**Hand-over note: sidewalk delivery robot**

I visited a city library service that shares its paths with a night patrol team. They want one four-wheeled robot that carries books and parcels by day and patrols with a signal light after dark. We would build 20 a year.

**Load and access**
- 20 kg of goods in at least 65 litres, dry and locked. Recipients open it by phone. Staff must also get in when the battery is flat.
- Empty mass below 90 kg, because two people sometimes help it over an obstacle.

**Routes**
- Gates with 900 mm clear width, also while steering. Length at most 1,050 mm.
- A U-turn in one sweep on a 3.5 m path.
- 6 km/h, ramps of 1:12, dropped kerbs of 40 mm.
- Six hours on a charge.
- Rain, road spray, frost and full summer sun.

**Safety**
- From 6 km/h it stops within 1 m, also down a wet ramp, and stays put without power. One person must still be able to push a dead robot aside.
- An emergency stop button in a 22 mm panel hole to IEC 60947-5-1, within reach of passers-by.
- The light's top stands at least 1.4 m up, to show over parked cars. People and branches will knock it forward and back.

**Must fit**
- Their navigation software needs a given lidar, 94 mm across and 78 mm high, that looks out over the roof.
- Their chargers give 54.6 V and 10 A.

**Price and maker**
Middle of the market. The maker is a small builder of mobile robots. Twenty a year will not pay for hard moulds, and two fitters assemble each robot with hand tools.

# The design

**What the routes ask of the wheels**

I budget 70 kg empty, but the parts add up nearer 79, so I size for 99 kg laden: 971 N, or 243 N a wheel. A 1:12 ramp pulls back with 81 N. A 40 mm kerb is harder. On a 260 mm tyre the front axle's 485 N acts 94 mm from the kerb's edge, which makes 46 N m. The rear wheels, at a grip of 0.7, push 340 N at a height of 90 mm above that edge and give 31. The front motors must add 15.

For strength I assume a blow of 1,250 N along the tyre's radius at a 50 mm edge, about five times the static load. That is 985 N rearward and 770 N up.

**Steer the front axle, don't skid**

Four fixed wheels with skid steering would save the steering gear. With a wheelbase of 570 and a track of 700, turning on the spot takes 170 N × 285/451 × 0.13 m = 14 N m a wheel, almost the motors' whole rating, and it scrubs the tyres. So the front wheels steer. The crank turns 30 degrees each way, and the outermost tyre then sweeps a radius of about 1.48 m. A second steered axle isn't needed. The rear corners use the same uprights, knuckles and tie rods, held by a fixed toe anchor.

**Drive and brakes in the hubs**

Hub motors leave the space between the wheels to battery and drivers. Each gives 15 N m, 35 at peak, so four push with 4 × 15 / 0.13 = 462 N. At 200 rpm they reach 9.8 km/h. Each has a 15 N m spring-applied brake, so a power cut stops the robot. A 24 V buffer battery of their own lifts the brakes for pushing, while a spring-return key is held and the stop button is out.

**Corners built for a kerb**

Two parallel wishbones a corner, 115 long, give 50 mm of wheel travel. About 190 N of sprung weight at a lever ratio near 0.5 asks 380 N of the damper's 41 N/mm spring. The robot settles 13 to 14 mm laden and keeps some 36 for bumps.

The kerb's rearward blow twists each suspension tower: 985 N × 241 mm = 237 N m at its mounting face. Four M8 screws, 52 mm apart across, see 2.3 kN each from that. The tower is milled from 6061-T6 with a solid back, and an 8 mm doubler behind the chassis wall spreads the clamping. The stresses in wishbones, pivots and welded nose are still to be worked out. Wishbones, uprights and knuckles are milled from the same alloy. At 80 or 160 a year, castings would not repay their tools.

**Steering torque**

Turning both front wheels with their brakes on takes about 2 × 0.7 × 243 N × 55 mm = 19 N m. The servo gives 16 rated and 40 at peak. A kerb's blow returns 985 N × 55 mm = 54 N m, which is why the gearbox is one rated at 60 and 108 at peak. The crank is clamped on the shaft over a key.

**A folded box, with the battery at the bottom**

The chassis is a box of 3 mm aluminium 5052 with two narrower 4 mm noses welded on for the towers. Laser cutting and folding need no tools of their own. The pack stands on a hatch in the floor. The chargers' 54.6 V means 13 lithium cells in series, a 48 V pack. 20 Ah holds 960 Wh, and at a mean of 150 W that is 6.4 hours.

On the deck stand six posts of slot profile and a bulkhead with computer and power board; together they carry a top plate. The cargo tub stands behind the bulkhead, with its floor on two rails.

**Body panels from cheap tools**

The large skins are vacuum-formed ABS, the small blocks, bumpers and collars sintered nylon. The body parts at a seam across the robot. The front half reaches 343 mm from it, the rear half 579. Formed in one piece, the rear would stretch a 708 mm width to about 1,866, or 2.6 times, against 2.0 for the front. So the rear shell is three shallow panels, bonded over two printed strips.

**Keeping water out**

Rain that passes the roof's seam lands on the top plate, which has a sealed rim, a gasket under the tub's flange, collars round its two small openings and four drain tubes. A foam strip seals the deck to the skirts. Ten duckbill valves drain deck, noses and hatch.

**Lid**

The lid opens 80 degrees on two gooseneck arms. Shut, its 3.2 kg weigh on the hinge with about 9 N m, and two gas springs act 27 mm from it. At 100 N each they would give only 5.4 N m, and from below about 25 degrees the lid would fall on the fingers of someone reaching for a parcel. So they have 250 N each. That gives 13.5 N m, and still about 12 at 15 degrees of frost. Shut is where they have least to spare, so they lift the lid from every angle. Once the latch lets go it rises by itself, slowed by the springs' oil, and a hand pulls it down again with about 20 N.

The slam latch releases under 200 N. The seal loads it with about 50 and the gas springs with some 8 more, so a hand must press the lid into it. A keyed cam in the rear wall works the latch without power.

**A light that gives way**

On a rigid mast a 50 N push at the tip, 894 mm above the pivot, would put 45 N m into the side wall. Here the mast swings 90 degrees forward and back against a preloaded torsion spring: 1.8 N m upright and 4.4 level, so about 5 N at the tip. A folded stay leads its loads past the shell into deck and top plate.

**Cables**

Each motor's 8 mm lead leaves through its hollow axle, passes between the wishbones, through a grommet in the tower and a gland under the nose, and runs unbroken to its driver. Its contacts go into their plugs last, so no connector sits in the spray. Most signal cables run along the bulkhead to the computer and the power board.

**Assembly and service**

1. Chassis with drivers, then steering, then the four corners.
2. The deck with its units, posts and bulkhead, then the top plate.
3. The two body halves, fitted out on the bench, slide on from behind and in front.
4. Tub, lid and front roof, and the battery last, from below.

The pack comes out with six screws. With the tub out, a hand reaches the computer's plugs through the bulkhead's windows.

**Check against the brief**

- Payload 20 kg: not shown until the tub floor's formed thickness and its creep in heat are worked out. Volume: met, 76 litres against 65.
- Opening by phone: the latch is electric and a cellular router is on board; to be tested.
- Access with a flat battery: met, by key. Locked: met, by a 2 kN latch.
- Empty mass below 90 kg: met on paper at 79, to be weighed. It is over my own budget.
- 900 mm gates: met, about 775 running straight and 860 at full lock.
- Length: met, about 926.
- U-turn in 3.5 m: met, about 3.0.
- 6 km/h and 1:12 ramps: met, 462 N against 81.
- 40 mm kerbs: the motors climb them by the sum above. The corners' strength is still to be worked out, then both tested.
- Six hours: not shown. 960 Wh allow 160 W, and loads besides driving reach about 105. The mean needs a proper sum, and perhaps a larger pack.
- Stop within 1 m: not shown. Down the ramp, (462 − 81) N / 99 kg gives 0.4 m plus reaction, but braking unloads the rear tyres. That, wet grip and the brakes' delay must go into the sum, then be tested.
- Holding without power: met, 462 N against 81. Pushing by one person: only for about two hours, while the brake battery lasts. Beyond that it needs a hand release, which isn't in the model yet.
- Stop button: met, in a notched 22.3 mm hole on the roof at about 1 m.
- Light: met, about 1,580 mm laden. Knocks are to be tested.
- Lidar: fitted above the roof, but the mast hides about 3 degrees of its view. I must ask whether their software can mask that.
- Chargers: 54.6 V met; for a steady 10 A the port's 10 A fuse must go up a size.
- Rain, spray, frost and sun: to be tested.
- Price: not costed; parts and hours come next. Hand tools: open until we settle who presses in clinch nuts and studs.

Weak spots still open: about 1.5 degrees of bump steer at full bump, no brake on the steering, and a mast that yields sideways only by bending its tube. The swerve from each of the first two needs a sum. If it is large, bump steer calls for moving the tie rods' ends, and the steering for a brake on the servo; the buyer must say if sideways knocks count.

A worn-out gas spring would let the lid fall again. It shows in time, because the lid then no longer rises by itself from shut. Staff must then take the robot out of service until both springs are changed.

design.py (build123d, millimetres) builds the pieces and their assembly, and ends with product, the parts list, where each made piece names the folder of its shop programs. Part 1 of 5:

FILE: design.py
"""Four-wheeled sidewalk delivery and patrol robot: x forward, y left, z up."""

from functools import cache
from itertools import pairwise
from math import asin, atan2, cos, degrees, hypot, radians, sin, tan

from build123d import *


FRONT, REAR, LEFT, RIGHT = 1, -1, 1, -1
BOTH = (1, -1)
ON = (Align.CENTER, Align.CENTER, Align.MIN)
UNDER = (Align.CENTER, Align.CENTER, Align.MAX)
CLEAR = {3: 3.4, 4: 4.5, 5: 5.5, 6: 6.6, 8: 9}  # clearance holes
CLINCH_HOLE = {4: 5.4, 5: 6.4}
INSERT_D, INSERT_DEPTH = 6, 13  # hole for an M5 insert
LEAD_IN = 0.4
BOND = 0.1  # glue line

FLOOR_Z, DECK_Z, PLATE, THIN = 195, 350, 3, 2

# Running gear
WHEELBASE, TRACK = 570, 700
AXLE_X = WHEELBASE / 2
TYRE_D, TYRE_W, RIM_D, GROOVES = 260, 68, 176, 32
AXLE_Z = TYRE_D / 2
COVER_D, COVER_HUB_D, COVER_FACE, COVER_STEP, COVER_WALL = 192, 132, 30, 4, 2.5
COVER_SCREW_R, COVER_BOSS_D, HUB_DISH = 82, 11, 18  # three screws from the inboard side draw the cover's bosses on to the motor's dished face
COVER_SCREWS = [(COVER_SCREW_R * cos(radians(angle)), COVER_SCREW_R * sin(radians(angle))) for angle in (90, 210, 330)]
HUB_FACE, HUB_BACK = 26, -28  # the motor's faces from the tyre's middle
PIVOT_Y, PIVOT_Z = 150, (121, 192)
ARM_L, ARM_DROOP, ARM_H, ARM_BAR = 115, 11.5, 22, 8
ARM_WEB, ARM_WEB_T, ARM_END_R = (22, 82), 8, 10
ARM_RANGE = (0, 25)  # 50 at the wheel; drawn with the dampers extended, from where the robot settles 9 empty and 13 laden
OUTER_Y = PIVOT_Y + ARM_L * cos(radians(ARM_DROOP))
OUTER_Z = tuple(z - ARM_L * sin(radians(ARM_DROOP)) for z in PIVOT_Z)
TOWER_W, TOWER_Z = 70, (108, 338)
TOWER_BACK, TOWER_FLOOR, TOWER_CHEEK, TOWER_ROOT = 12, 14, 8, 2  # a solid back takes the twist of a kerb
TOWER_HOLE, TOWER_HOLE_Z, TOWER_POCKET, TOWER_WEB = 25, sum(PIVOT_Z) / 2, 36, 4  # for the motor cable's grommet
TOWER_BOLT_X, TOWER_BOLT_Z = 26, (218, 324)
TOWER_BOLTS = [(s * TOWER_BOLT_X, z) for s in BOTH for z in TOWER_BOLT_Z]
DOUBLER_T, DOUBLER_EDGE, DOUBLER_WINDOW, WASHER_T = 8, 12, (36, 76, 12), 1.6  # behind the nose's wall
BUSH_PLAY = 0.1
ARM_IN = TOWER_W / 2 + 1 + BUSH_PLAY
PIVOT_D, PIVOT_SINK, KINGPIN_D, KINGPIN_SINK = 8, 6, 10, 4  # the screws' shoulders are sunk, so that their threads carry no shear
PIVOT_ROD_D, PIVOT_THREAD, UPRIGHT_THREAD, KINGPIN_THREAD = 12, 12, 19, 19.5
PIVOT_ROD_L, PIVOT_HOLE, TOMMY_HOLE = TOWER_W - 2 * TOWER_CHEEK, 6.1, 4  # each shoulder clamps its cheek against the rod, which a pin holds meanwhile
KINGPIN_Y = TRACK / 2 - 55
UPRIGHT_BACK, UPRIGHT_JAW, UPRIGHT_NOSE, JAW_W, CLEVIS = (-44, -21), (27.1, 41.2), 12, 32, 18  # the kingpins' heads stand clear of the jaws, so that a bush's flange carries the weight
UPRIGHT_WINDOW, WINDOW_ROUND, LEAD_SLEEVE_L = (58, 36, 8), 4, 20  # a slotted 24 socket passes, and the motor's lead at full lock
LOCK_RELIEF, LOCK_RELIEF_R = 8, 16  # the steering arm is free to 42 degrees
KNUCKLE_W, KNUCKLE_Y, KNUCKLE_H = 34, (-12, 20), 52
STEER_ARM, STEER_IN, STEER_ARM_T = 77, 21, 10
AXLE_D, AXLE_FLATS, AXLE_PLAY = 16, 13, 0.05
DAMPER_LOW, DAMPER_TOP = (KINGPIN_Y - 10, AXLE_Z + 64), (PIVOT_Y, 305)
UPRIGHT_EYE = (DAMPER_LOW[0] - KINGPIN_Y, DAMPER_LOW[1] - AXLE_Z)
DAMPER_L = hypot(DAMPER_TOP[0] - DAMPER_LOW[0], DAMPER_TOP[1] - DAMPER_LOW[1])
DAMPER_EYE_W, SPRING_D, SPRING_WIRE, SPRING_COILS, SPRING_SEATS = 17.8, 36, 5.5, 8, (66, DAMPER_L - 22)
CRANK_T, CRANK_Z, CRANK_SPLAY, CRANK_BORE, KEY_W, KEY_L, KEYWAY_R = 12, 178, 14, 16, 5, 25, 10.3
CRANK_HUB_L, CRANK_HALF, CRANK_NOSE, CRANK_SLIT, CRANK_WINDOW = 26, 15, 22, 2, (44, 16)
CRANK_SCREWS = [(14.5, CRANK_T - CRANK_HUB_L / 2 + s * 6.5) for s in BOTH]  # the clamp carries 50 N m without play, the key the rest of a kerb's blow
BALL_W, BALL_SPACER, SHORT_SPACER, ROD_END_L, TIE_FLATS, TIE_THREAD, TIE_RELIEF = 9, 5, 2.5, 30, 8, 18, 2.5
ANCHOR_Z = FLOOR_Z - CRANK_T
TOE = 0.6  # with the dampers extended, so that the wheels run straight within 0.15 from 9 to 23 of travel
OUTER_BALL_Z = AXLE_Z + STEER_ARM_T / 2 + SHORT_SPACER + BALL_W / 2  # low enough to pass under the box at full lock and bump
OUTER_BALL = Vector(0, KINGPIN_Y, OUTER_BALL_Z) + Vector(-STEER_ARM, -STEER_IN).rotate(Axis.Z, -TOE)
INNER_BALL = {end: Vector(-STEER_ARM, CRANK_SPLAY, z - BALL_W / 2) for end, z in ((FRONT, CRANK_Z - BALL_SPACER), (REAR, ANCHOR_Z - 2 * BALL_SPACER))}
TIE_L = round((OUTER_BALL - INNER_BALL[FRONT]).length - 2 * ROD_END_L + 20)
STEER_RANGE = 30  # at the crank: laden, 37 at the inner wheel and 26 at the outer, a turning radius of 970
SERVO_FRAME, SERVO_GEAR_L, SERVO_CIRCLE, SERVO_PILOT, SERVO_SHAFT_L = 70, 75, 62, 52, 28  # flange and shaft of a size 70 planetary gearbox
SERVO_BOLTS = [(SERVO_CIRCLE / 2 * cos(radians(angle)), SERVO_CIRCLE / 2 * sin(radians(angle))) for angle in range(45, 360, 90)]

# Chassis
BOX_X, BOX_Y, BOX_FLANGE, WELD_GAP = 228, 200, 32, 0.3
BOX_SCREWS = [(x, y) for x in (-180, -60, 60, 180) for y in (-BOX_Y - 20, BOX_Y + 20)]
BOX_WINDOW, BOX_WINDOW_Z = (180, 90), 272
NOSE_X, NOSE_Y, NOSE_T, NOSE_FLANGE = 330, 109, 4, 28
NOSE_SCREWS = [(x, s * (NOSE_Y + 17)) for x in (254, 304) for s in BOTH]  # the deck takes each axle's pitching moment in its own plane
NOSE_OPENING, NOSE_OPENING_X = (82, 190, 12), 281  # in the deck, for the servo and the towers' nuts
GLAND_Y, GLAND_D, GLAND_THREAD, GLAND_H, LEAD_D = 50, 16, 7, 23, 8  # each motor's lead runs unbroken through a gland to its driver
BATTERY, HATCH, HATCH_OPENING = (300, 170, 125), (360, 244), (316, 186)
GASKET_W, GASKET_T, HATCH_GAP, SEAL_WASHER_T = 8, 3, 2, 2
HATCH_Z, BATTERY_PLUGS = FLOOR_Z - HATCH_GAP, [(100, -40), (-100, 20)]
BATTERY_SCREWS = [(x, y) for x in (-120, 120) for y in (-65, 65)]
HATCH_SCREWS = [(x, y) for x in (-150, 0, 150) for y in (-108, 108)]
DRIVER_Z, DRIVER_STUDS = 270, [(x, z) for x in (-69, 69) for z in (-35, 35)]
APRON_Y, APRON_X, APRON_Z, APRON_SLANT, APRON_FLANGE = 308, (-322, 64), 251, 56, 29
ARCH_X, ARCH_Z, ARCH_R = -272, 245, 60
END_APRON_X = {FRONT: 420, REAR: 376}
END_APRON_Z, END_APRON_FLAT, END_APRON_R, END_APRON_TURN = 240, 124, 250, 21
END_APRON_SCREWS, END_APRON_NOTCH = [(-18, y) for y in (-85, 85)], (19.5, 284)

# Upper frame
PROFILE, PROFILE_THREAD, TOP_Z = 20, 18, 891
POST_Y, POST_X, FRONT_POST_X, FRONT_POST_Y = 272, (-235, 0), 300, 146
POSTS = [(x, s * POST_Y) for x in POST_X for s in BOTH] + [(FRONT_POST_X, s * FRONT_POST_Y) for s in BOTH]
POST_L, RAIL_L = TOP_Z - DECK_Z - PLATE, 2 * POST_Y - PROFILE
BULKHEAD_X, BULKHEAD_Y, BULKHEAD_FLANGE, BULKHEAD_WINDOW = 106, 280, 30, (130, 110, 20)
BULKHEAD_WINDOWS = [(-170, 791), (0, 791), (170, 791), (0, 500)]  # air passes, and with the tub out a hand reaches the plugs
BULKHEAD_RIB, BULKHEAD_RIB_L = 25, 550  # two angles behind the computer raise its first mode to about 45 Hz
BULKHEAD_SCREW_X, BULKHEAD_SCREW_Y = BULKHEAD_X + 17, 255
TUB_X, TUB_Y, TUB_Z, TUB_DRAFT, TUB_CORNER, TUB_FLANGE, TUB_LIP = (-325, 80), 245, 473, 3, 60, 20, 8
TUB_MID = sum(TUB_X) / 2
TUB_SCREWS = [(x, s * 150) for x in POST_X for s in BOTH]
RAIL_Z = TUB_Z - PROFILE / 2

# Skin
WALL = 3
SEAM_X, SEAM_GAP, BODY_HALF = 130, 0.6, 354
SIDE_DRAFT = 1.1  # the side walls close in from the seam to leave their tools
SKIRT_Z, BELT_Z, EAVE_Z, ROOF_Z = DECK_Z, 487, 900, 978
REACH = {FRONT: 343, REAR: 579}  # from the seam, at the belt line
LEAN = {FRONT: 14.8, REAR: 4.8}
TUCK = {FRONT: 2.2, REAR: 5.6}
CORNER = {FRONT: 125, REAR: 112}
BOW = {FRONT: 1050, REAR: 2500}
PAST = 60  # each half's shape runs on past the seam
RECESS, RECESS_Z, RAMP, RAMP_R = 16, (572, 797), 32, 20  # the side field runs out on the front corner without a step
SHOULDER, SHOULDER_Z, SHOULDER_R = 10, 872, 40
SKIRT_IN, SKIRT_HEM, SKIRT_HEM_R, LAP = 23, 12, 14, 12
SHOULDER_LINE = [(0, SHOULDER_Z), (2 * SHOULDER, 2 * EAVE_Z - SHOULDER_Z)]
SKIRT_LINE = [(SKIRT_IN + 14, SKIRT_Z - SKIRT_HEM), (SKIRT_IN, SKIRT_Z + SKIRT_HEM), (WALL + 0.35, BELT_Z), (WALL - 0.15, BELT_Z + 2 * LAP)]  # it widens all the way up, to leave a hollow tool
SKIRT_BLENDS = [(1, SKIRT_HEM_R)]
FIELD_LINE = [(0, RECESS_Z[0] - RAMP), *((RECESS, z) for z in RECESS_Z), (0, RECESS_Z[1] + RAMP)]
REAR_SEAM_Y, JOINT_STRIP_W, JOINT_STRIP_T, JOINT_STRIP_Z = 235, 40, 5, (BELT_Z + LAP + 2, 876)  # the rear half is formed as three shallow panels
SEAM_SEAL_W, SEAM_SEAL_T = 24, 2
ROOF_ROUND, ROOF_GAP, ROOF_IN = 99, 2, 6
ROOF_ARCS = ((58, 55), (130, 32))  # radius and angle, from the eave up
ROOF_SEAM_X, TONGUE_X, TONGUE_Y, TONGUE_GAP = 122, 146, 256, 4
HINGE_SLOT, HINGE_SLOT_Y = 14, (170, 248)
PLINTH, PLINTH_X, PLINTH_Z, PLINTH_SLOPE, PLINTH_BLEND = (124, 140, 40), 254, 1012, 16, 20
LIDAR_X, LIDAR_D, LIDAR_Z, LIDAR_H, LIDAR_CAP = 254, 94, 1003, 78, 13
LIDAR_PLATE_D, LIDAR_PLATE_T, LIDAR_SEAL_T, LIDAR_POST_D, POST_THREAD = 106, 5, 8, 12, 14
LIDAR_POSTS = [(x, y) for x in (-28, 28) for y in (-28, 28)]
LIDAR_SCREWS = [(0, -30), (0, 30)]
STOP_AT, STOP_WELL_D, PANEL_HOLE = (272, 168, 960), 46, 22.3
STOP_GASKET_T, STOP_FLUTES = 1, 8
BAND_Z, BAND_H, BAND_Y, FIELD = 767, 80, 288, (138, 32)
BAND_SLOT, WIDE_CAMERA_Y, CAMERA_HOLE = (FIELD[0] + 2, FIELD[1] + 2), 274, 16
MICROPHONE_Y, MICROPHONE_PORT, MICROPHONE_MOUTH = 252, 3, 8
CRADLE_X, CRADLE_WALL, DEPTH_CAMERA_L, DEPTH_CAMERA_SCREWS = 370, 6, 26, (-48, 48)
BUMPER_Y, BUMPER_Z, BUMPER_H, BUMPER_X, BUMPER_SCREW_Y = (86, 254), 445, 34, 477, (140, 205)
BEAM_Z, BEAM_T, BEAM_W, BEAM_GAP = BUMPER_Z - 13, 4, 30, 1.5  # leads a knock on a bumper into the front posts
POD, POD_Y, POD_Z, POD_X, POD_L, SONAR_D = (56, 34), 168, 394, 450, 32, 22
POD_ROOM = 0.8  # a pod lies on the sill of its opening, and glue fills the room above and beside it
POD_HOLE, POD_HOLE_Z = (POD[0] + POD_ROOM, POD[1] + POD_ROOM), POD_Z + POD_ROOM / 2 - BOND
SPEAKER_S, SPEAKER_Z, SPEAKER_RINGS, SPEAKER_PITCH, SPEAKER_HOLE = 88, 431, 2, 12, 4
GRIP_S, GRIP_L, GRIP_Z, GRIP_DEPTH = 214, 344, (453, 486), 30
GRIP_LEG_X, GRIP_LEG_W, GRIP_BACK = 114, 30, 6  # two legs lead the lift into the deck
SKIRT_BLOCKS = {FRONT: (31, 140), REAR: (400,)}  # along the side from the seam; bonded in a jig that has the frame's holes
SHELL_BLOCKS = {FRONT: (31,), REAR: (60, 380)}
SKIRT_BLOCK_IN, SHELL_BLOCK_IN, BLOCK_L, BLOCK_H, BLOCK_LEAD_IN, NOSE_BLOCK_X = 56, 30, 36, 24, 3, 334
BODY_HOLE, BODY_GAP, PAD_T = 8, 3, 4  # each half has 1.5 of play at its screws, and stands free under the top plate on foam pads
BLOCK_Z = TOP_Z - BODY_GAP
ROOF_BLOCK_X, ROOF_BLOCK_Y, ROOF_BLOCK_W, ROOF_SCREW_Z = (TONGUE_X + 4, 230), 120, 24, 28  # wholly ahead of the lid, so that the roof lifts straight off
REAR_CAMERA_Z, REAR_SONAR_Y = 770, 150
CONTROLS, CONTROLS_Z, CONTROL_L = {"Charge socket": 70, "Main switch": -70}, 420, 40  # across the rear skirt
SWITCH_D, SWITCH_STUD_X, SWITCH_STUD_L = 48, 13, 18  # the main switch behind the skirt
RELEASE_Y = 120  # the brake release stands at the height of the hand that pushes
PANEL_NOTCH, PANEL_NOTCH_R = 3.2, 11.35  # IEC 60947-5-1 notch against turning

# Lid
TOP_FACE = TOP_Z + PLATE
TUB_GASKET_T, TUB_GASKET_GAP, SEAL_T, SEAL_GAP = 6, 4, 10, 7
SEAL_Z = TOP_FACE + TUB_GASKET_GAP + WALL
PANEL_Z = SEAL_Z + SEAL_GAP
HINGE_X, HINGE_Z, HINGE_Y, HINGE_T, LID_RANGE = TONGUE_X + 17, 960, 220, 10, 80
HINGE_BOSS_D, HINGE_BOSS_L, STRUT_BOSS_D, STRUT_BOSS_L, PIN_FLOOR = 20, 6.5, 14, 7.5, 2.5  # the pins' shoulders are sunk in steel, which spreads their load over the sheet
HINGE_ARM_Y = HINGE_Y - HINGE_BOSS_L - 1.1 - HINGE_T
LEVER = (36 * cos(radians(305)), 36 * sin(radians(305)))
LID_STOP_R, BUFFER_D, BUFFER_SLEEVE_D, BUFFER_L = 53, 16, 10, 18
RIB_T, RIB_X = 10, (-275, 112)
RIB_BOLTS = [(-66, -6), (-98, -6)]
STRUT_OFFSET = STRUT_BOSS_L + 3  # from a mounting face to the middle of the eye
STRUT_X, STRUT_Z, STRUT_Y = HINGE_X + 148, 916, HINGE_ARM_Y - STRUT_OFFSET
GAS_SPRING_L = 185
STRUT_L = hypot(STRUT_X - HINGE_X - LEVER[0], STRUT_Z - HINGE_Z - LEVER[1])
BRACKET_FOOT, BRACKET_SCREW_Y, BRACKET_EDGE = 26, 15, 8
HINGE_SCREW_X, STRUT_SCREW_X = HINGE_X - BULKHEAD_SCREW_X, 10  # each hinge's rear screw goes into the bulkhead
LIP_X, LIP_W = -430, 120
LATCH_X, LATCH_Z, LATCH_RANGE, LATCH_CASE, LATCH_WALL, LATCH_ROOM = -370, 840, 20, (32, 90, 66), 2, (-32, 10.02)
HOOK_R, HOOK_T, HOOK_BACK, HOOK_PIN_D, HOOK_SPRING_Z, OVERRIDE_R, OVERRIDE_ANGLE = 30, 5, -12, 8, 18, 24, 20
LATCH_SCREWS = [(0, -39), (0, 39)]
STRIKER_W, STRIKER_WINDOW, STRIKER_SLOT, STRIKER_PLATE, STRIKER_SCREWS = 17, (11, 18), (20, 10), (40, 140), [(LATCH_X, y) for y in (-28, -44)]
STRIKER_BAR, STRIKER_TAPER = 7, 3  # it finds the latch's mouth and hook also when the lid has grown in the sun
STRIKER_Z = PANEL_Z + WALL + PLATE
LID_SENSOR_Y = -62
LOCK_Y, LOCK_Z, LOCK_D, LOCK_FLATS, LOCK_L, LOCK_CAM = 40, 848, 16, 13.5, 20, (30, 13, 2)

# Rain from the roof's seam lands on the top plate, which is sealed all round and drained
RIM_SEAL_IN, RIM_SEAL_H, RIM_SEAL_SQUEEZE = 19, 5, 1.5
DRAINS, DRAIN_D, DRAIN_WALL, DRAIN_L = [(x, s * 268) for x in (-335, 72) for s in BOTH], 12, 1, 550
ROOF_CABLES_AT = (190, 0)
RAIN_COLLARS, RAIN_COLLAR_HOLE, RAIN_COLLAR_H = [ROOF_CABLES_AT, (LATCH_X - 3, 0)], 36, 8  # higher than the shell's rim

# Spray from the wheels is kept off the deck, and what gets in runs out again
DECK_IN, DECK_SEAL_IN, DECK_SEAL_H, DECK_SEAL_SQUEEZE = SKIRT_IN + 12.5, SKIRT_IN + 19, 5, 2
NOSE_COLLAR_H, HOOD_HALF, HOOD_REACH, HOOD_H, HOOD_WALL = 12, 33, 48, 30, 2
VALVE_HOLE, DECK_VALVES = 6, [(a * 350, b * 160) for a in BOTH for b in BOTH]
NOSE_VALVES, HATCH_VALVES = [(AXLE_X - 40, s * 75) for s in BOTH], [(s * (BATTERY[0] / 2 + 4.5), s * 60) for s in BOTH]

# Mast
MAST_S, MAST_Z, MAST_TIP = 81, 700, 1594
MAST_RANGE = 90  # it gives way forward and back and rights itself; sideways its tube bends
BOSS_D, BOSS_L, MAST_HUB_D, MAST_HUB_L, STUB_D = 46, 21, 58, 30, 16
MAST_HUB_Z, STUB_TIP, O_RING_GROOVE = BOSS_L + 1, -33, (6.85, 11, 13)
POLE_Z = MAST_HUB_Z + MAST_HUB_L / 2
MAST_STOP_R, MAST_GROOVE_DEPTH, MAST_PIN_DEPTH, BOSS_SCREW_R, BOSS_THREAD, STAY_T = 16.5, 4.5, 16, 16, 10, 5
MAST_PIN_D, MAST_PIN_HOLE = 6, 6.1  # set with retaining compound
STAY_W, STAY_STEP_Z, STAY_IN, STAY_TOP_SCREW, STAY_FOOT_SCREW = 60, 480, 50, 45, 76
STUB_FLAT, STUB_FLAT_Z, STUB_NUT_Z, STUB_NUT_H = 6.5, -17, -11.1, 8  # the lever is keyed on the flat and locked between two nuts
FINGER_W, FINGER_R, FINGER_T, FINGER_L = 14, 30, 4, 40
CENTRING_WIRE, CENTRING_D, CENTRING_COILS, CENTRING_PITCH, CENTRING_LEG, CENTRING_Z = 3.5, 41, 7, 3.9, 48, -29
CENTRING_KNEE = (FINGER_W + CENTRING_WIRE) / 2
CENTRING_PRELOAD = 60  # degrees: 1.8 N m upright and 4.4 level, against 0.8 of friction and at most 1.1 of weight
ARBOR_D, ARBOR_BORE, ARBOR_Z, ARBOR_POST, ARBOR_FOOT = 34, 29, (-25, -60), (36, 66), (44, 16, 6)
ARBOR_STUDS = [(s * 15, ARBOR_FOOT[1] / 2 - ARBOR_POST[1]) for s in BOTH]
SOCKET_D, SOCKET_SEAT, SOCKET_TOP, SOCKET_FLOOR, SOCKET_SCREW_Z = 26, 25.5, 52, 32, 42
SPIGOT_D, SPIGOT_L = 18, 16
MAST_D, MAST_WALL, COLLAR_Z, COLLAR_D, LAMP_Z, LAMP_D, LAMP_WALL = 20, 3, 1330, 22, 1362, 25, 2
MAST_TUBE_L, LAMP_L = COLLAR_Z - MAST_Z - SOCKET_FLOOR, MAST_TIP - LAMP_Z - 2

# Electrics: centre, size and screw pattern of each unit
DECK_FACE = DECK_Z + PLATE
CONVERTER_AT, CONVERTER_SCREWS = [(-110, 140), (-110, 55)], [(x, y) for x in (-40, 40) for y in (-25, 25)]
CONTACTOR_AT, FUSE_AT, FUSE_BLOCK_AT, PAIR_SCREWS = (-130, -21), (-60, -137), (-5, -35), [(0, -22), (0, 22)]
FUSE_BLOCK_PLUGS = {
    "drives in": (-35, 14, 36), "converters in": (-35, -30, 36), "left driver": (35, 20, 36), "right driver": (35, -20, 36),
    "steering": (26, 40, 36), "24 V": (-5, 40, 36), "12 V": (-23, 40, 16),
}
STOP_RELAY_AT, STOP_RELAY = (-205, 45), (45, 90, 55)
STOP_RELAY_PLUGS = {
    "left driver": (-1, 35, 28), "right driver": (-1, 20, 28), "release": (-1, -5, 44),
    "board": (1, -15, 44), "contactor": (1, -35, 8), "supply": (1, 30, 44), "button": (1, 8, 44),
}
BRAKE_BATTERY_AT, BRAKE_BATTERY, BRAKE_BATTERY_PLUGS = (-210, 165), (60, 90, 52), {"in": (30, 15, 44), "out": (30, -30, 44)}
FAN_AT, FAN_SCREWS = [(262, 215), (-300, -215)], [(x, y) for x in (-25, 25) for y in (-25, 25)]
DECK_COLLARS, BULKHEAD_GROMMETS, GROMMET_HOLE = [(60, 130), (60, -130)], [(130, 434), (-130, 434)], 40
COMPUTER_AT, COMPUTER_SCREW_Y, COMPUTER_SCREW_Z, RIB_SCREW_Y = (0, 640), 65, 50, 266
COMPUTER_SCREWS, RIB_SCREWS = ([(a * y, b * COMPUTER_SCREW_Z) for a in BOTH for b in BOTH] for y in (COMPUTER_SCREW_Y, RIB_SCREW_Y))
ROUTER_AT, ROUTER_SCREWS = (190, 640), [(-30, 0), (30, 0)]
BOARD, BOARD_AT, BOARD_STANDOFF = (130, 90, 1.6), (-190, 640), 8
BOARD_SCREWS = [(x, y) for x in (-60, 60) for y in (-40, 40)]
BOARD_ROWS = {
    33: ("lamp", "stop button", "front right sonar", "front left sonar", "lidar", "router", "computer"),
    -33: ("supply", "stop relay", "rear fan", "rear right sonar", "rear left sonar", "latch", "lid sensor", "front fan"),
}
BOARD_PLUGS = {name: (13.5 * (k - (len(names) - 1) / 2), y) for y, names in BOARD_ROWS.items() for k, name in enumerate(names)}
IMU_SCREWS = [(LIDAR_X - 12, 0), (LIDAR_X + 12, 0)]
AERIALS = [(290, -110), (190, -280), (190, 280)]


# ---------------------------------------------------------------- shapes that several pieces share


def facing(point, z_dir, x_dir=None):
    return Location(Plane(origin=point, z_dir=z_dir, x_dir=x_dir))


def polar(r, angle):
    return r * cos(radians(angle)), r * sin(radians(angle))


def rounded(points):
    """An outline through (x, y) or (x, y, corner radius)."""
    corners, arcs = [Vector(p[:2]) for p in points], []
    for before, p, after, point in zip(corners[-1:] + corners, corners, corners[1:] + corners[:1], points):
        u, v = (p - before).normalized(), (after - p).normalized()
        back = sum(point[2:]) * tan(radians(u.get_angle(v) / 2))
        arcs.append((p - u * back, p + v * back, u))
    with BuildSketch() as outline:
        with BuildLine():
            for (start, end, heading), (following, _, _) in pairwise(arcs + arcs[:1]):
                if start != end:
                    TangentArc(start, end, tangent=heading)
                if end != following:
                    Line(end, following)
        make_face()
    return outline.sketch


def strip(points, t, radius=None):
    """The section of sheet, t thick to the left of a line of points, bent square with an inner radius of t unless given."""
    r = radius or t
    ways = [(Vector(b) - Vector(a)).normalized() for a, b in pairwise(points)]
    near, far = [], []
    for p, (u, v) in zip(points, pairwise([ways[0], *ways, ways[-1]])):
        turn = round(u.cross(v).Z)
        q = Vector(p) + Vector(0, 0, 1).cross(u + v if turn else u) * t
        near.append((*p, {0: 0, 1: r + t, -1: r}[turn]))
        far.append((q.X, q.Y, {0: 0, 1: r, -1: r + t}[turn]))
    return rounded(near + far[::-1])


def turned(points):
    """A body of revolution about z from its half section of (radius, z) or (radius, z, corner radius)."""
    with BuildPart() as part:
        with BuildSketch(Plane.XZ):
            add(rounded(points))
        revolve(axis=Axis.Z)
    return part.part


def sleeve(outer, bore, length, z=0, edge=LEAD_IN):
    r, a, top = outer / 2, bore / 2, z + length
    return turned([(a, z), (r - edge, z), (r, z + edge), (r, top - edge), (r - edge, top), (a, top)])


# ---------------------------------------------------------------- skin


def plan(end, z, inset, past=PAST, level=None, tucked=False):
    """The front or rear half of the body's outline at height z: drafted sides, round corners, a bowed end."""
    lean, tuck = tan(radians(LEAN[end])), tan(radians(TUCK[end]))
    reach = REACH[end] - inset - (lean * LAP + tuck * max(BELT_Z - z, 0) if tucked else lean * (z - BELT_Z))
    corner, bow, draft = CORNER[end] - inset, BOW[end] - inset, radians(SIDE_DRAFT)
    normal, hub = Vector(sin(draft), cos(draft)), Vector(reach - bow, 0)
    side = BODY_HALF * cos(draft) - inset
    angle = asin((side - corner - hub.dot(normal)) / (bow - corner)) - draft
    ray = Vector(cos(angle), sin(angle))
    points = [Vector(-past, (side + past * normal.X) / normal.Y), hub + ray * (bow - corner) + normal * corner, hub + ray * bow]
    a, b, c = [(SEAM_X + end * p.X, end * p.Y) for p in points]
    d, e, f = [(x, -y) for x, y in (c, b, a)]
    with BuildSketch(Plane.XY.offset(z if level is None else level)) as outline:
        with BuildLine():
            Line(f, e)
            RadiusArc(e, d, -corner)
            RadiusArc(d, c, -bow)
            RadiusArc(c, b, -corner)
            Polyline(b, a, f)
        make_face()
    return outline.sketch


def moved_in(line, wall):
    """A wall line of (inset, z), moved inward square to itself."""
    slopes = [atan2(b[0] - a[0], b[1] - a[1]) for a, b in pairwise(line)]
    mitres = [(wall / cos((t - s) / 2), (s + t) / 2) for s, t in pairwise([slopes[0], *slopes, slopes[-1]])]
    return [(inset + k * cos(m), z - k * sin(m)) for (inset, z), (k, m) in zip(line, mitres)]


def hull(end, line, wall, blends):
    """Half of the body along a wall line, or the room inside that wall. Blends: (row, radius, negative if hollow)."""
    rows = moved_in(line, wall)
    with BuildPart() as part:
        loft([plan(end, z, inset, PAST + wall, tucked=line is SKIRT_LINE) for inset, z in rows], ruled=True)
        for row, radius in blends:
            crease = part.edges().filter_by(lambda e: all(abs((e @ t).Z - rows[row][1]) < 0.01 for t in (0, 0.5, 1)))
            fillet(crease.filter_by(lambda e: end * (e.center().X - SEAM_X) > 1 - PAST), abs(radius - wall))
    return part.part


def on_side(end, hand, s, z=0, inset=0):
    """A place on a side wall, s from the seam: its y points outward, its z up."""
    draft = radians(SIDE_DRAFT)
    turn = degrees(atan2(-end * sin(draft), hand * cos(draft)))
    return Pos(SEAM_X + end * s, hand * (BODY_HALF - s * tan(draft)), z) * Rot(0, 0, turn) * Pos(0, -inset, 0)


def on_end(body, end, y, z):
    """A place on the front or rear wall of a body: its z points outward."""
    hits = body.find_intersection_points(Axis((SEAM_X, y, z), (end, 0, 0)))
    point, normal = max(hits, key=lambda hit: end * hit[0].X)
    return facing(point, normal, Vector(0, 0, 1).cross(normal))


def between(end, low, high):
    """All that lies on one side of the seam, between two heights."""
    return Solid.make_box(1000, 1000, high - low, Plane((SEAM_X + 500 * (end - 1) + end * SEAM_GAP / 2, -500, low)))


@cache
def white(end, wall=0):
    low, high = RECESS_Z
    if end == REAR:
        line = [(0, BELT_Z - 30), *FIELD_LINE, *SHOULDER_LINE]
        return hull(end, line, wall, [(1, RAMP_R), (2, -RAMP_R), (3, -RAMP_R), (4, RAMP_R), (5, SHOULDER_R)])
    a, b, c, d = [(-inset, z) for inset, z in moved_in([(-RECESS, low - 2 * RAMP), (RECESS, low), (RECESS, high), (-RECESS, high + 2 * RAMP)], wall)]
    field = Solid.extrude((Plane.YZ.offset(-400) * rounded([a, (*b, RAMP_R + wall), (*c, RAMP_R + wall), d])).face(), (800, 0, 0))
    with BuildPart() as part:
        add(hull(end, [(0, BELT_Z - 30), *SHOULDER_LINE], wall, [(1, SHOULDER_R)]))
        add([on_side(end, hand, 0) * field for hand in BOTH], mode=Mode.SUBTRACT)
        fillet(part.edges(Select.NEW).filter_by(lambda e: e.center().X > SEAM_X - PAST + 1), RAMP_R - wall)
    return part.part


@cache
def skirt(end, wall=0):
    return hull(end, SKIRT_LINE, wall, SKIRT_BLENDS)


@cache
def dome(end, wall=0):
    """Half of the roof: a drafted eave and two arcs that rise to the flat top, swept round the outline."""
    (tight, turn), (wide, rest) = ROOF_ARCS
    core = plan(end, EAVE_Z, ROOF_IN + ROOF_ROUND, PAST + wall, level=EAVE_Z - 10)
    path = Wire(core.edges().filter_by(lambda e: end * (e.center().X - SEAM_X) > 1 - PAST))
    start, along = path @ 0, path % 0
    out = Vector(along.Y, -along.X) * (1 if along.Y * start.X - along.X * start.Y > 0 else -1)
    with BuildPart() as part:
        with BuildSketch(Plane(start, x_dir=out, z_dir=out.cross(Vector(0, 0, 1)))):
            with BuildLine():
                crown = Line((0, ROOF_Z - EAVE_Z + 10 - wall), (3, ROOF_Z - EAVE_Z + 10 - wall))
                upper = JernArc(crown @ 1, (1, 0), wide - wall, -rest)
                lower = JernArc(upper @ 1, upper % 1, tight - wall, -turn)
                eave = Line(lower @ 1, lower @ 1 - (lower % 1) * ((lower @ 1).Y / (lower % 1).Y))
                Polyline(eave @ 1, (0, 0), crown @ 0)
            make_face()
        sweep(path=path)
        extrude(core, ROOF_Z - EAVE_Z + 10 - wall, dir=(0, 0, 1))
    return part.part


@cache
def roof(wall=0):
    """The front roof with the lidar's plinth and the stop button's well."""
    length, width, corner = PLINTH
    x, y, floor = STOP_AT
    drop, spread = 70, 70 * tan(radians(PLINTH_SLOPE))
    edge = wall * tan(radians(45 - PLINTH_SLOPE / 2))
    with BuildPart() as plinth:
        for z, grow in ((PLINTH_Z - wall - drop, spread - edge), (PLINTH_Z - wall, -edge)):
            with BuildSketch(Plane((PLINTH_X, 0, z))):
                RectangleRounded(length + 2 * grow, width + 2 * grow, corner + grow)
        loft(ruled=True)
        fillet(plinth.edges().group_by(Axis.Z)[-1], 10 - wall)
    r = STOP_WELL_D / 2 + edge
    flank = [(r, 0, 4 + wall), (r + spread / 2, drop / 2)]
    with BuildPart() as well:
        with Locations((x, y, floor - wall)):
            add(turned([(0, 0), *flank, (0, drop / 2)]))
        with BuildSketch(Plane((x, y, floor - wall), x_dir=(0, 1, 0), z_dir=(1, 0, 0))):  # open to the front, so that rain runs off
            add(rounded(flank + [(-a, *rest) for a, *rest in flank[::-1]]))
        extrude(amount=100, dir=(1, 0, 0))
    with BuildPart() as part:
        add(dome(FRONT, wall))
        add(plinth.part)
        fillet(part.edges(Select.NEW), PLINTH_BLEND + wall)
        add(well.part, mode=Mode.SUBTRACT)
        fillet(part.edges(Select.NEW), 6 - wall)
    return part.part


@cache
def wide_camera_places():
    return [on_end(white(FRONT), FRONT, hand * WIDE_CAMERA_Y, BAND_Z) * Pos(0, 0, WALL + BOND) for hand in BOTH]


@cache
def microphone_places():
    return [on_end(white(FRONT), FRONT, hand * MICROPHONE_Y, BAND_Z) for hand in BOTH]


@cache
def control_places():
    return {piece: on_end(skirt(REAR), REAR, y, CONTROLS_Z) for piece, y in CONTROLS.items()}


@cache
def rear_camera_place():
    return on_end(white(REAR), REAR, 0, REAR_CAMERA_Z)


@cache
def lock_place():
    """On the rear wall, beside the latch's lever."""
    return on_end(white(REAR), REAR, LOCK_Y, LOCK_Z)


@cache
def release_place():
    return on_end(white(REAR), REAR, RELEASE_Y, LOCK_Z)


def panel_hole(at):
    """Cutter for an IEC 60947-5-1 panel hole with its notch."""
    with BuildPart() as cutter:
        with Locations(at):
            Cylinder(PANEL_HOLE / 2, 12)
            with Locations((0, PANEL_NOTCH_R)):
                Cylinder(PANEL_NOTCH / 2, 12)
    return cutter.part


@cache
def rear_sonar_places():
    return [on_end(skirt(REAR), REAR, hand * REAR_SONAR_Y, BUMPER_Z) for hand in BOTH]


@cache
def bumper_screw_places(hand):
    return [on_end(skirt(FRONT, WALL), FRONT, hand * y, BUMPER_Z) * Rot(180, 0, 0) for y in BUMPER_SCREW_Y]


def speaker_place():
    """On the skirt's outer face, z outward."""
    (low_in, low), (high_in, high) = SKIRT_LINE[1:3]
    slope = (low_in - high_in) / (high - low)
    return on_side(FRONT, RIGHT, SPEAKER_S, SPEAKER_Z, high_in + slope * (high - SPEAKER_Z)) * Rot(-90 - degrees(atan2(slope, 1)), 0, 0)


def speaker_holes():
    spots = [(0, 0)] + [polar(SPEAKER_PITCH * ring, 60 * k / ring) for ring in range(1, SPEAKER_RINGS + 1) for k in range(6 * ring)]
    return [speaker_place() * Pos(x, y) for x, y in spots]


def mast_place():
    """On the floor of the side field: z outward along the pivot, y up, x forward."""
    return on_side(FRONT, RIGHT, MAST_S, MAST_Z, RECESS) * Rot(-90, 0, 0) * Rot(0, 0, 180)


def boss_screws():
    return [polar(BOSS_SCREW_R, angle) for angle in (90, 210, 330)]


def make_front_shell():
    with BuildPart() as part:
        add(white(FRONT))
        add(white(FRONT, WALL), mode=Mode.SUBTRACT)
        add(between(FRONT, BELT_Z, EAVE_Z), mode=Mode.INTERSECT)
        with BuildSketch(Plane.YZ.offset(SEAM_X)):  # opening for the depth camera
            with Locations((0, BAND_Z)):
                RectangleRounded(*BAND_SLOT, 6)
        extrude(amount=REACH[FRONT], mode=Mode.SUBTRACT)
        with Locations(*wide_camera_places()):
            Cylinder(CAMERA_HOLE / 2, 30, mode=Mode.SUBTRACT)
        with Locations(*microphone_places()):
            Cylinder(MICROPHONE_PORT / 2, 12, mode=Mode.SUBTRACT)
        with Locations(mast_place()):
            Cylinder(STUB_D / 2 + 1, 20, mode=Mode.SUBTRACT)
            with Locations(*boss_screws()):
                Cylinder(CLEAR[4] / 2, 20, mode=Mode.SUBTRACT)
    return part.part


def rear_panel(right, left, layer=(0, WALL), heights=(BELT_Z, EAVE_Z)):
    """The rear half's wall, or a layer behind it, between two planes along the robot."""
    with BuildPart() as part:
        add(white(REAR, layer[0]))
        add(white(REAR, layer[1]), mode=Mode.SUBTRACT)
        add(between(REAR, *heights), mode=Mode.INTERSECT)
        with Locations((0, (right + left) / 2)):
            Box(1000, abs(left - right), 2 * ROOF_Z, mode=Mode.INTERSECT)
    return part.part


def make_rear_shell():
    with BuildPart() as part:
        add(rear_panel(-REAR_SEAM_Y, REAR_SEAM_Y))
        with Locations(rear_camera_place()):
            Cylinder(CAMERA_HOLE / 2, 30, mode=Mode.SUBTRACT)
        extrude(lock_place() * lock_section(0.1), 6, both=True, mode=Mode.SUBTRACT)  # cut-out for a 16 cam lock
        add(panel_hole(release_place()), mode=Mode.SUBTRACT)
    return part.part


def make_left_shell():
    return rear_panel(REAR_SEAM_Y + SEAM_GAP, BODY_HALF + 10)


def make_right_shell():
    return rear_panel(-BODY_HALF - 10, -REAR_SEAM_Y - SEAM_GAP)


def make_joint_strip(hand):
    return rear_panel(hand * REAR_SEAM_Y - JOINT_STRIP_W / 2, hand * REAR_SEAM_Y + JOINT_STRIP_W / 2, (WALL + BOND, WALL + BOND + JOINT_STRIP_T), JOINT_STRIP_Z)


def make_left_joint_strip():
    return make_joint_strip(LEFT)


def make_right_joint_strip():
    return make_joint_strip(RIGHT)


def make_front_skirt():
    with BuildPart() as part:
        add(skirt(FRONT))
        add(skirt(FRONT, WALL), mode=Mode.SUBTRACT)
        add(between(FRONT, SKIRT_Z, BELT_Z + LAP), mode=Mode.INTERSECT)
        with BuildSketch(Plane.YZ.offset(SEAM_X)):
            with Locations((POD_Y, POD_HOLE_Z), (-POD_Y, POD_HOLE_Z)):
                SlotOverall(*POD_HOLE)
        extrude(amount=REACH[FRONT], mode=Mode.SUBTRACT)
        with Locations(*speaker_holes()):
            Cylinder(SPEAKER_HOLE / 2, 12, mode=Mode.SUBTRACT)
        with Locations(*bumper_screw_places(LEFT), *bumper_screw_places(RIGHT)):
            Cylinder(CLEAR[4] / 2, 12, mode=Mode.SUBTRACT)
    return part.part


def grip_outline():
    (low, high), x, half = GRIP_Z, SEAM_X - GRIP_S, GRIP_L / 2
    return [(x - half, high, 4), (x - half + 6, low, 16), (x + half, low, 8), (x + half, high, 4)]


def make_rear_skirt():
    with BuildPart() as part:
        add(skirt(REAR))
        add(skirt(REAR, WALL), mode=Mode.SUBTRACT)
        add(between(REAR, SKIRT_Z, BELT_Z + LAP), mode=Mode.INTERSECT)
        with BuildSketch(Plane.XZ):
            add(rounded(grip_outline()))
        extrude(amount=BODY_HALF + 10, both=True, mode=Mode.SUBTRACT)
        with Locations(*rear_sonar_places()):
            Cylinder(SONAR_D / 2, 20, mode=Mode.SUBTRACT)
        add([panel_hole(at) for at in control_places().values()], mode=Mode.SUBTRACT)
    return part.part


def roof_seam():
    """The front roof's edge in plan and all that lies behind it."""
    half = [(-500, 400, 0), (ROOF_SEAM_X, 400, 0), (ROOF_SEAM_X, TONGUE_Y, 6), (TONGUE_X, TONGUE_Y, 8)]
    return [(x, -y, r) for x, y, r in half] + half[::-1]


def lid_outline():
    """The lid's edge in plan and all that lies behind it: a tongue, and a slot over each hinge."""
    side, slot, (inner, outer) = ROOF_SEAM_X - ROOF_GAP, TONGUE_X - HINGE_SLOT, HINGE_SLOT_Y
    half = [(-500, 400, 0), (side, 400, 0), (side, outer, 7), (slot, outer, 4), (slot, inner, 7), (TONGUE_X - TONGUE_GAP, inner, 2)]
    return [(x, -y, r) for x, y, r in half] + half[::-1]


def make_front_roof():
    with BuildPart() as part:
        add(roof())
        add(roof(WALL), mode=Mode.SUBTRACT)
        split(bisect_by=Plane.XY.offset(EAVE_Z + ROOF_GAP))
        with BuildSketch(Plane.XY.offset(EAVE_Z)):
            add(rounded(roof_seam()))
        extrude(amount=100, mode=Mode.SUBTRACT)
        with Locations((LIDAR_X, 0, PLINTH_Z)):
            Cylinder(LIDAR_D / 2 + 1, 10, mode=Mode.SUBTRACT)
        add(panel_hole(Pos(STOP_AT)), mode=Mode.SUBTRACT)
    return part.part


def make_lid_skin():
    with BuildPart() as part:
        add(dome(REAR))
        add(dome(REAR, WALL), mode=Mode.SUBTRACT)
        with BuildSketch(Plane.XY.offset(EAVE_Z + ROOF_GAP)):
            add(rounded(lid_outline()))
        extrude(amount=100, mode=Mode.INTERSECT)
    return part.part


@cache
def band_form(wall):
    """The front wall, moved in by wall, without its side fields."""
    return hull(FRONT, [(0, BAND_Z - 2 * BAND_H), (0, BAND_Z + 2 * BAND_H)], wall, [])


def make_band():
    with BuildPart() as part:
        with BuildSketch(Plane.YZ.offset(SEAM_X)):
            with Locations((0, BAND_Z)):
                SlotOverall(2 * BAND_Y, BAND_H)
                RectangleRounded(*FIELD, 4, mode=Mode.SUBTRACT)
        extrude(amount=REACH[FRONT])
        add(band_form(-WALL - BOND), mode=Mode.INTERSECT)
        add(band_form(-BOND), mode=Mode.SUBTRACT)
        with Locations(*[at * Pos(0, 0, WALL + BOND) for at in microphone_places()]):
            CounterSinkHole(MICROPHONE_PORT / 2, MICROPHONE_MOUTH / 2, 2 * WALL, 90)
        with Locations(*wide_camera_places()):
            Cylinder(CAMERA_HOLE / 2, 30, mode=Mode.SUBTRACT)
    return part.part


def make_bumper(hand):
    inner, outer = BUMPER_Y
    with BuildPart() as part:
        with BuildSketch(Plane.XY.offset(BUMPER_Z)):
            add(rounded([(BUMPER_X - 80, hand * inner), (BUMPER_X, hand * inner, 14), (BUMPER_X - 3, hand * outer, 22), (BUMPER_X - 80, hand * (outer + 8))]))
        extrude(amount=BUMPER_H / 2, both=True)
        fillet(part.edges().filter_by(Axis.Z, reverse=True).filter_by(lambda e: e.center().X > BUMPER_X - 79), 12)
        add(skirt(FRONT, -0.1), mode=Mode.SUBTRACT)
        with Locations(*bumper_screw_places(hand)):  # pilot holes
            Cylinder(3.3 / 2, 15, align=UNDER, mode=Mode.SUBTRACT)
    return part.part


def make_left_bumper():
    return make_bumper(LEFT)


def make_right_bumper():
    return make_bumper(RIGHT)


def make_sensor_pod():
    with BuildPart() as part:
        with BuildSketch():
            SlotOverall(*POD)
        extrude(amount=-POD_L)
        fillet(part.edges().group_by(Axis.Z)[-1], 3)
        Cylinder(SONAR_D / 2 + 1.3, 1.5, align=UNDER, mode=Mode.SUBTRACT)
        Cylinder(SONAR_D / 2, POD_L, align=UNDER, mode=Mode.SUBTRACT)
    return part.part


def wall_section(line, blends, wall=WALL + BOND):
    """The room inside a side wall and its glue line, as (y, z) from the side's own plane."""
    rows = [(-inset, z, abs(dict(blends).get(k, wall) - wall)) for k, (inset, z) in enumerate(moved_in(line, wall))]
    return rounded([(-100, rows[0][1]), *rows, (-100, rows[-1][1])])


def make_seam_seal():  # as it lies: stuck to the rear half, and the front half slides over it
    line = [*SKIRT_LINE[:3], (WALL + BOND, BELT_Z + LAP + 1), (0, BELT_Z + 2 * LAP), *FIELD_LINE, *SHOULDER_LINE]
    blends = [*SKIRT_BLENDS, (5, RAMP_R), (6, -RAMP_R), (7, -RAMP_R), (8, RAMP_R), (9, SHOULDER_R)]
    with BuildPart() as part:
        with BuildSketch(Plane.YZ):
            add(wall_section(line, blends, WALL))
            add(wall_section(line, blends, WALL + SEAM_SEAL_T), mode=Mode.SUBTRACT)
            with Locations((0, DECK_FACE + DECK_SEAL_H)):
                Rectangle(100, POST_L - DECK_SEAL_H - 1, align=(Align.CENTER, Align.MIN), mode=Mode.INTERSECT)
        extrude(amount=SEAM_SEAL_W / 2, both=True)
    return part.part


def skirt_section():
    """The room inside the skirt, less the way of the deck's seal."""
    with BuildSketch() as section:
        add(wall_section(SKIRT_LINE, SKIRT_BLENDS))
        with Locations((0, DECK_FACE)):
            Rectangle(2 * (DECK_SEAL_IN + 1), 2 * DECK_SEAL_H, mode=Mode.SUBTRACT)
    return section.sketch

def make_grip_pocket():
    (low, high), back, heel = GRIP_Z, -GRIP_DEPTH - GRIP_BACK, -SKIRT_BLOCK_IN - 8
    legs = [Plane.YZ.offset(s * GRIP_LEG_X) for s in BOTH]
    with BuildPart() as part:
        with BuildSketch(Plane.XZ):
            with Locations((0, low - 8)):
                RectangleRounded(GRIP_L + 16, high - low + 20, 8, align=(Align.CENTER, Align.MIN))
        extrude(amount=-back)
        with BuildSketch(*legs):
            add(rounded([(0, DECK_FACE), (0, low), (back, low), (back, high), (back - 4, low), (back - 12, DECK_FACE + 40), (heel, DECK_FACE + 18), (heel, DECK_FACE)]))
        extrude(amount=GRIP_LEG_W / 2, both=True)
        chamfer(part.edges().group_by(Axis.Z)[0].filter_by(Axis.Y), BLOCK_LEAD_IN)
        with BuildSketch(Plane.XZ.offset(GRIP_DEPTH)):
            with Locations((0, (low + high) / 2)):
                RectangleRounded(GRIP_L + 8, high - low + 8, 5)
            with Locations(*[(s * GRIP_LEG_X, low - 45) for s in BOTH]):
                RectangleRounded(GRIP_LEG_W - 10, 66, 5)
        extrude(amount=-2 * GRIP_DEPTH, mode=Mode.SUBTRACT)
        with BuildSketch(*legs):  # gussets under the roof
            add(rounded([(-GRIP_DEPTH, high - 18), (-12, high + 4), (-GRIP_DEPTH, high + 4)]))
        extrude(amount=2, both=True)
        with BuildSketch(Plane.YZ):
            add(skirt_section())
        extrude(amount=GRIP_L, both=True, mode=Mode.INTERSECT)
        with Locations(*[(s * GRIP_LEG_X, -SKIRT_BLOCK_IN, DECK_FACE) for s in BOTH]):
            Cylinder(INSERT_D / 2, 2 * INSERT_DEPTH, mode=Mode.SUBTRACT)
    return part.part


def bonded_block(section, inset, face, way, height=BLOCK_H):
    """A block that is bonded to a wall and takes an M5 insert in its face at that height."""
    with BuildPart() as part:
        with BuildSketch(Plane.YZ):
            add(rounded([(-inset - 8, face), (0, face), (0, face + way * height), (-inset + 12, face + way * height), (-inset - 8, face + way * 16)]))
        extrude(amount=BLOCK_L / 2, both=True)
        chamfer(part.edges().filter_by(Axis.Y).filter_by_position(Axis.Z, face - 1, face + 1), BLOCK_LEAD_IN)
        with BuildSketch(Plane.YZ):
            add(section)
        extrude(amount=BLOCK_L, both=True, mode=Mode.INTERSECT)
        with Locations((0, -inset, face)):
            Cylinder(INSERT_D / 2, 2 * INSERT_DEPTH, mode=Mode.SUBTRACT)
    return part.part


def make_skirt_block():
    return bonded_block(skirt_section(), SKIRT_BLOCK_IN, DECK_FACE, 1, BLOCK_H + DECK_SEAL_H)


def make_shell_block():
    return bonded_block(wall_section([(0, RECESS_Z[1]), *SHOULDER_LINE], [(1, SHOULDER_R)]), SHELL_BLOCK_IN, BLOCK_Z, -1)


def make_nose_block():
    with BuildPart() as part:
        with Locations((NOSE_BLOCK_X - 8, 0, BLOCK_Z)):
            Box(60, BLOCK_L, BLOCK_H, align=(Align.MIN, Align.CENTER, Align.MAX))
        add(white(FRONT, WALL + BOND), mode=Mode.INTERSECT)
        with Locations((NOSE_BLOCK_X, 0, BLOCK_Z)):
            Cylinder(INSERT_D / 2, 2 * INSERT_DEPTH, mode=Mode.SUBTRACT)
    return part.part


def make_roof_block():
    (rear, front), top = ROOF_BLOCK_X, ROOF_Z - WALL - BOND - TOP_FACE
    with BuildPart() as part:
        with BuildSketch(Plane.XZ):
            add(rounded([(rear, 0, 3), (front, 0), (front, top), (rear, top)]))
            add(rounded([(rear + 16, 6, 10), (front - 6, 6, 10), (front - 6, top - 6, 10), (rear + 16, top - 6, 10)]), mode=Mode.SUBTRACT)
        extrude(amount=ROOF_BLOCK_W / 2, both=True)
        with Locations(facing((rear, 0, ROOF_SCREW_Z), (1, 0, 0))):
            Cylinder(INSERT_D / 2, 2 * INSERT_DEPTH, mode=Mode.SUBTRACT)
    return part.part


def make_camera_cradle():
    width, height = BAND_SLOT
    with BuildPart() as part:
        with BuildSketch(Plane.YZ.offset(CRADLE_X - WALL)):
            with Locations((0, BAND_Z)):
                RectangleRounded(width + 2 * CRADLE_WALL, height + 2 * CRADLE_WALL, 6 + CRADLE_WALL)
        extrude(amount=50)
        with BuildSketch(Plane.YZ.offset(CRADLE_X)):
            with Locations((0, BAND_Z)):
                RectangleRounded(width, height, 6)
        extrude(amount=50, mode=Mode.SUBTRACT)
        add(band_form(WALL + BOND), mode=Mode.INTERSECT)
        with BuildSketch(Plane.YZ.offset(CRADLE_X)):
            with Locations(*[(y, BAND_Z) for y in DEPTH_CAMERA_SCREWS]):
                Circle(CLEAR[4] / 2)
            with Locations((0, BAND_Z)):
                SlotOverall(24, 14)  # for the plug
        extrude(amount=-WALL, mode=Mode.SUBTRACT)
    return part.part


def make_wheel_cover():
    rim, hub, face, t = COVER_D / 2, COVER_HUB_D / 2, COVER_FACE, COVER_WALL
    top = face + COVER_STEP
    with BuildPart() as part:
        add(turned([(0, top), (hub - 2, top, 4), (hub + 1, face, 2), (rim, face, 2), (rim, HUB_FACE), (rim - 2 * t, HUB_FACE), (rim - 2 * t, face - t), (hub, face - t), (hub - 3, top - t), (0, top - t)]))
        with Locations(*[(x, y, HUB_DISH) for x, y in COVER_SCREWS]):  # bosses for M4 inserts
            Cylinder(COVER_BOSS_D / 2, face - t - HUB_DISH, align=ON)
            Cylinder(5 / 2, 8, align=ON, mode=Mode.SUBTRACT)
    return part.part


@cache
def tub(wall=0):
    """The tub's inner face with the top of its rim, grown outward by wall, as the solid that they enclose."""
    top, slope = SEAL_Z - wall, tan(radians(TUB_DRAFT))
    with BuildPart() as part:
        for z in (TUB_Z + WALL - wall, top):
            grow = wall - slope * (SEAL_Z - z)
            with BuildSketch(Plane((TUB_MID, 0, z))):
                RectangleRounded(TUB_X[1] - TUB_X[0] + 2 * grow, 2 * (TUB_Y + grow), TUB_CORNER + grow)
        loft(ruled=True)
        fillet(part.edges().group_by(Axis.Z)[0], 22 + wall)
        with Locations((TUB_MID, 0, top)):
            Box(700, 700, 20, align=ON)
        mouth = part.edges().filter_by(lambda e: abs(e.center().Z - top) < 0.01 and max(abs(e.center().X - TUB_MID), abs(e.center().Y)) < 300)
        fillet(mouth, TUB_LIP - wall)
    return part.part


def tub_outline(grow):
    with BuildSketch() as outline:
        with Locations((TUB_MID, 0)):
            RectangleRounded(TUB_X[1] - TUB_X[0] + 2 * grow, 2 * (TUB_Y + grow), TUB_CORNER + grow)
    return outline.sketch


def make_cargo_tub():  # 76 litres
    with BuildPart() as part:
        with BuildSketch(Plane.XY.offset(TUB_Z - 1)):
            add(tub_outline(TUB_FLANGE))
        extrude(amount=SEAL_Z - TUB_Z + 5)
        add(tub(WALL), mode=Mode.INTERSECT)
        add(tub(), mode=Mode.SUBTRACT)
        with Locations(*[(x, y, TUB_Z) for x, y in TUB_SCREWS]):
            Cylinder(CLEAR[5] / 2, 4 * WALL, mode=Mode.SUBTRACT)
    return part.part


# ---------------------------------------------------------------- chassis


def holes(plane, spots, d, depth):
    """Cutters for round holes through a plane, depth to each side of it."""
    with BuildPart() as cutters:
        with BuildSketch(plane):
            with Locations(*spots):
                Circle(d / 2)
        extrude(amount=depth, both=True)
    return cutters.part


def tray(half_x, half_y, t, flange=0):
    """Four walls folded up from the chassis floor, which meet corner to corner."""
    relief = 2 * t + 1  # corners and reliefs are welded shut; the beads are left out
    side = [(half_y, FLOOR_Z), *([(half_y, DECK_Z - t), (half_y + flange, DECK_Z - t)] if flange else [(half_y, DECK_Z)])]
    end = [(half_x, FLOOR_Z), (half_x, DECK_Z)]
    with BuildPart() as part:
        for plane, line, half in ((Plane.YZ, side, half_x), (Plane.XZ, end, half_y)):
            section = strip([(-a, z) for a, z in line[::-1]] + line, t)
            with BuildSketch(plane):
                add(section)
            extrude(amount=half - relief, both=True)
            with BuildSketch(plane):
                add(section)
                with Locations((0, FLOOR_Z)):
                    Rectangle(4 * half_x, 2 * relief, mode=Mode.SUBTRACT)
            extrude(amount=half - t - WELD_GAP, both=True)
    return part.part


def make_chassis_box():
    t, top = PLATE, DECK_Z
    with BuildPart() as part:
        add(tray(BOX_X, BOX_Y, t, BOX_FLANGE))
        with BuildSketch(Plane.XY.offset(FLOOR_Z)):
            RectangleRounded(*HATCH_OPENING, 8)
        extrude(amount=t, mode=Mode.SUBTRACT)
        with BuildSketch(Plane.YZ):
            with Locations((0, BOX_WINDOW_Z)):
                RectangleRounded(*BOX_WINDOW, 15)
        extrude(amount=BOX_X, both=True, mode=Mode.SUBTRACT)
        add(holes(Plane.XY.offset(FLOOR_Z), HATCH_SCREWS, CLINCH_HOLE[5], t), mode=Mode.SUBTRACT)
        add(holes(Plane.XY.offset(top), BOX_SCREWS, CLINCH_HOLE[5], t), mode=Mode.SUBTRACT)
        add(holes(Plane.XZ, [(x, DRIVER_Z + z) for x, z in DRIVER_STUDS], 4, BOX_Y), mode=Mode.SUBTRACT)
    return part.part


def nose():
    """The narrow end of the chassis that carries two suspension towers and a steering servo or toe anchor."""
    t = NOSE_T
    with BuildPart() as part:
        add(tray(NOSE_X, NOSE_Y, t, NOSE_FLANGE))
        split(bisect_by=Plane.YZ.offset(BOX_X))
        floor = Plane((AXLE_X, 0, FLOOR_Z))
        add(holes(floor, SERVO_BOLTS, CLEAR[5], t), mode=Mode.SUBTRACT)
        add(holes(floor, [(0, s * GLAND_Y) for s in BOTH], GLAND_D, t), mode=Mode.SUBTRACT)  # M16 x 1.5
        add(holes(Plane.XY.offset(FLOOR_Z), NOSE_VALVES, VALVE_HOLE, t), mode=Mode.SUBTRACT)
        add(holes(Plane.XY.offset(DECK_Z), NOSE_SCREWS, CLINCH_HOLE[5], t), mode=Mode.SUBTRACT)
        add(holes(Plane.XZ, [(AXLE_X + x, z) for x, z in TOWER_BOLTS], CLEAR[8], NOSE_Y), mode=Mode.SUBTRACT)
    return part.part


def make_front_nose():
    with BuildPart() as part:
        add(nose())
        add(holes(Plane((AXLE_X, 0, FLOOR_Z)), [(0, 0)], SERVO_PILOT + 0.3, NOSE_T), mode=Mode.SUBTRACT)
    return part.part


def make_rear_nose():
    return nose()


def make_battery_hatch():
    with BuildPart() as part:
        with BuildSketch():
            RectangleRounded(*HATCH, 12)
            with Locations(*HATCH_SCREWS, *BATTERY_SCREWS):
                Circle(CLEAR[5] / 2, mode=Mode.SUBTRACT)
            with Locations(*HATCH_VALVES):
                Circle(VALVE_HOLE / 2, mode=Mode.SUBTRACT)
        extrude(amount=-PLATE)
    return part.part


def make_hatch_gasket():
    length, width = (size + 2 for size in HATCH_OPENING)
    with BuildPart() as part:
        with BuildSketch():
            RectangleRounded(length + 2 * GASKET_W, width + 2 * GASKET_W, 9 + GASKET_W)
            RectangleRounded(length, width, 9, mode=Mode.SUBTRACT)
        extrude(amount=GASKET_T)
    return part.part


def skirt_block_places(end):
    return [on_side(end, hand, s) for hand in BOTH for s in SKIRT_BLOCKS[end]]


def shell_block_places(end):
    return [on_side(end, hand, s) for hand in BOTH for s in SHELL_BLOCKS[end]]


def stay_screw(inset):
    return tuple(on_side(FRONT, RIGHT, MAST_S, inset=inset).position)[:2]


def grip_feet(hand):
    return [on_side(REAR, hand, GRIP_S) * Pos(s * GRIP_LEG_X, 0) for s in BOTH]


def skirt_screws(end):
    feet = skirt_block_places(end) + (grip_feet(LEFT) + grip_feet(RIGHT)) * (end == REAR)
    return [tuple((at * Pos(0, -SKIRT_BLOCK_IN)).position)[:2] for at in feet] + [stay_screw(STAY_FOOT_SCREW)] * (end == FRONT)


def shell_screws(end):
    return [tuple((at * Pos(0, -SHELL_BLOCK_IN)).position)[:2] for at in shell_block_places(end)] + [(NOSE_BLOCK_X, 0), stay_screw(STAY_TOP_SCREW)] * (end == FRONT)


def around(centres, pattern):
    return [(a + x, b + y) for a, b in centres for x, y in pattern]


def end_apron_screws():
    return [(end * (END_APRON_X[end] + x), y) for end in BOTH for x, y in END_APRON_SCREWS]


def nose_screws(end):
    return [(end * x, y) for x, y in NOSE_SCREWS]


def body_outline(z, inset):
    with BuildSketch() as outline:
        for end in BOTH:
            with BuildSketch(mode=Mode.PRIVATE) as half:
                add(plan(end, z, inset, past=0, level=0, tucked=z < BELT_Z))
            add(half.sketch)
    return outline.sketch
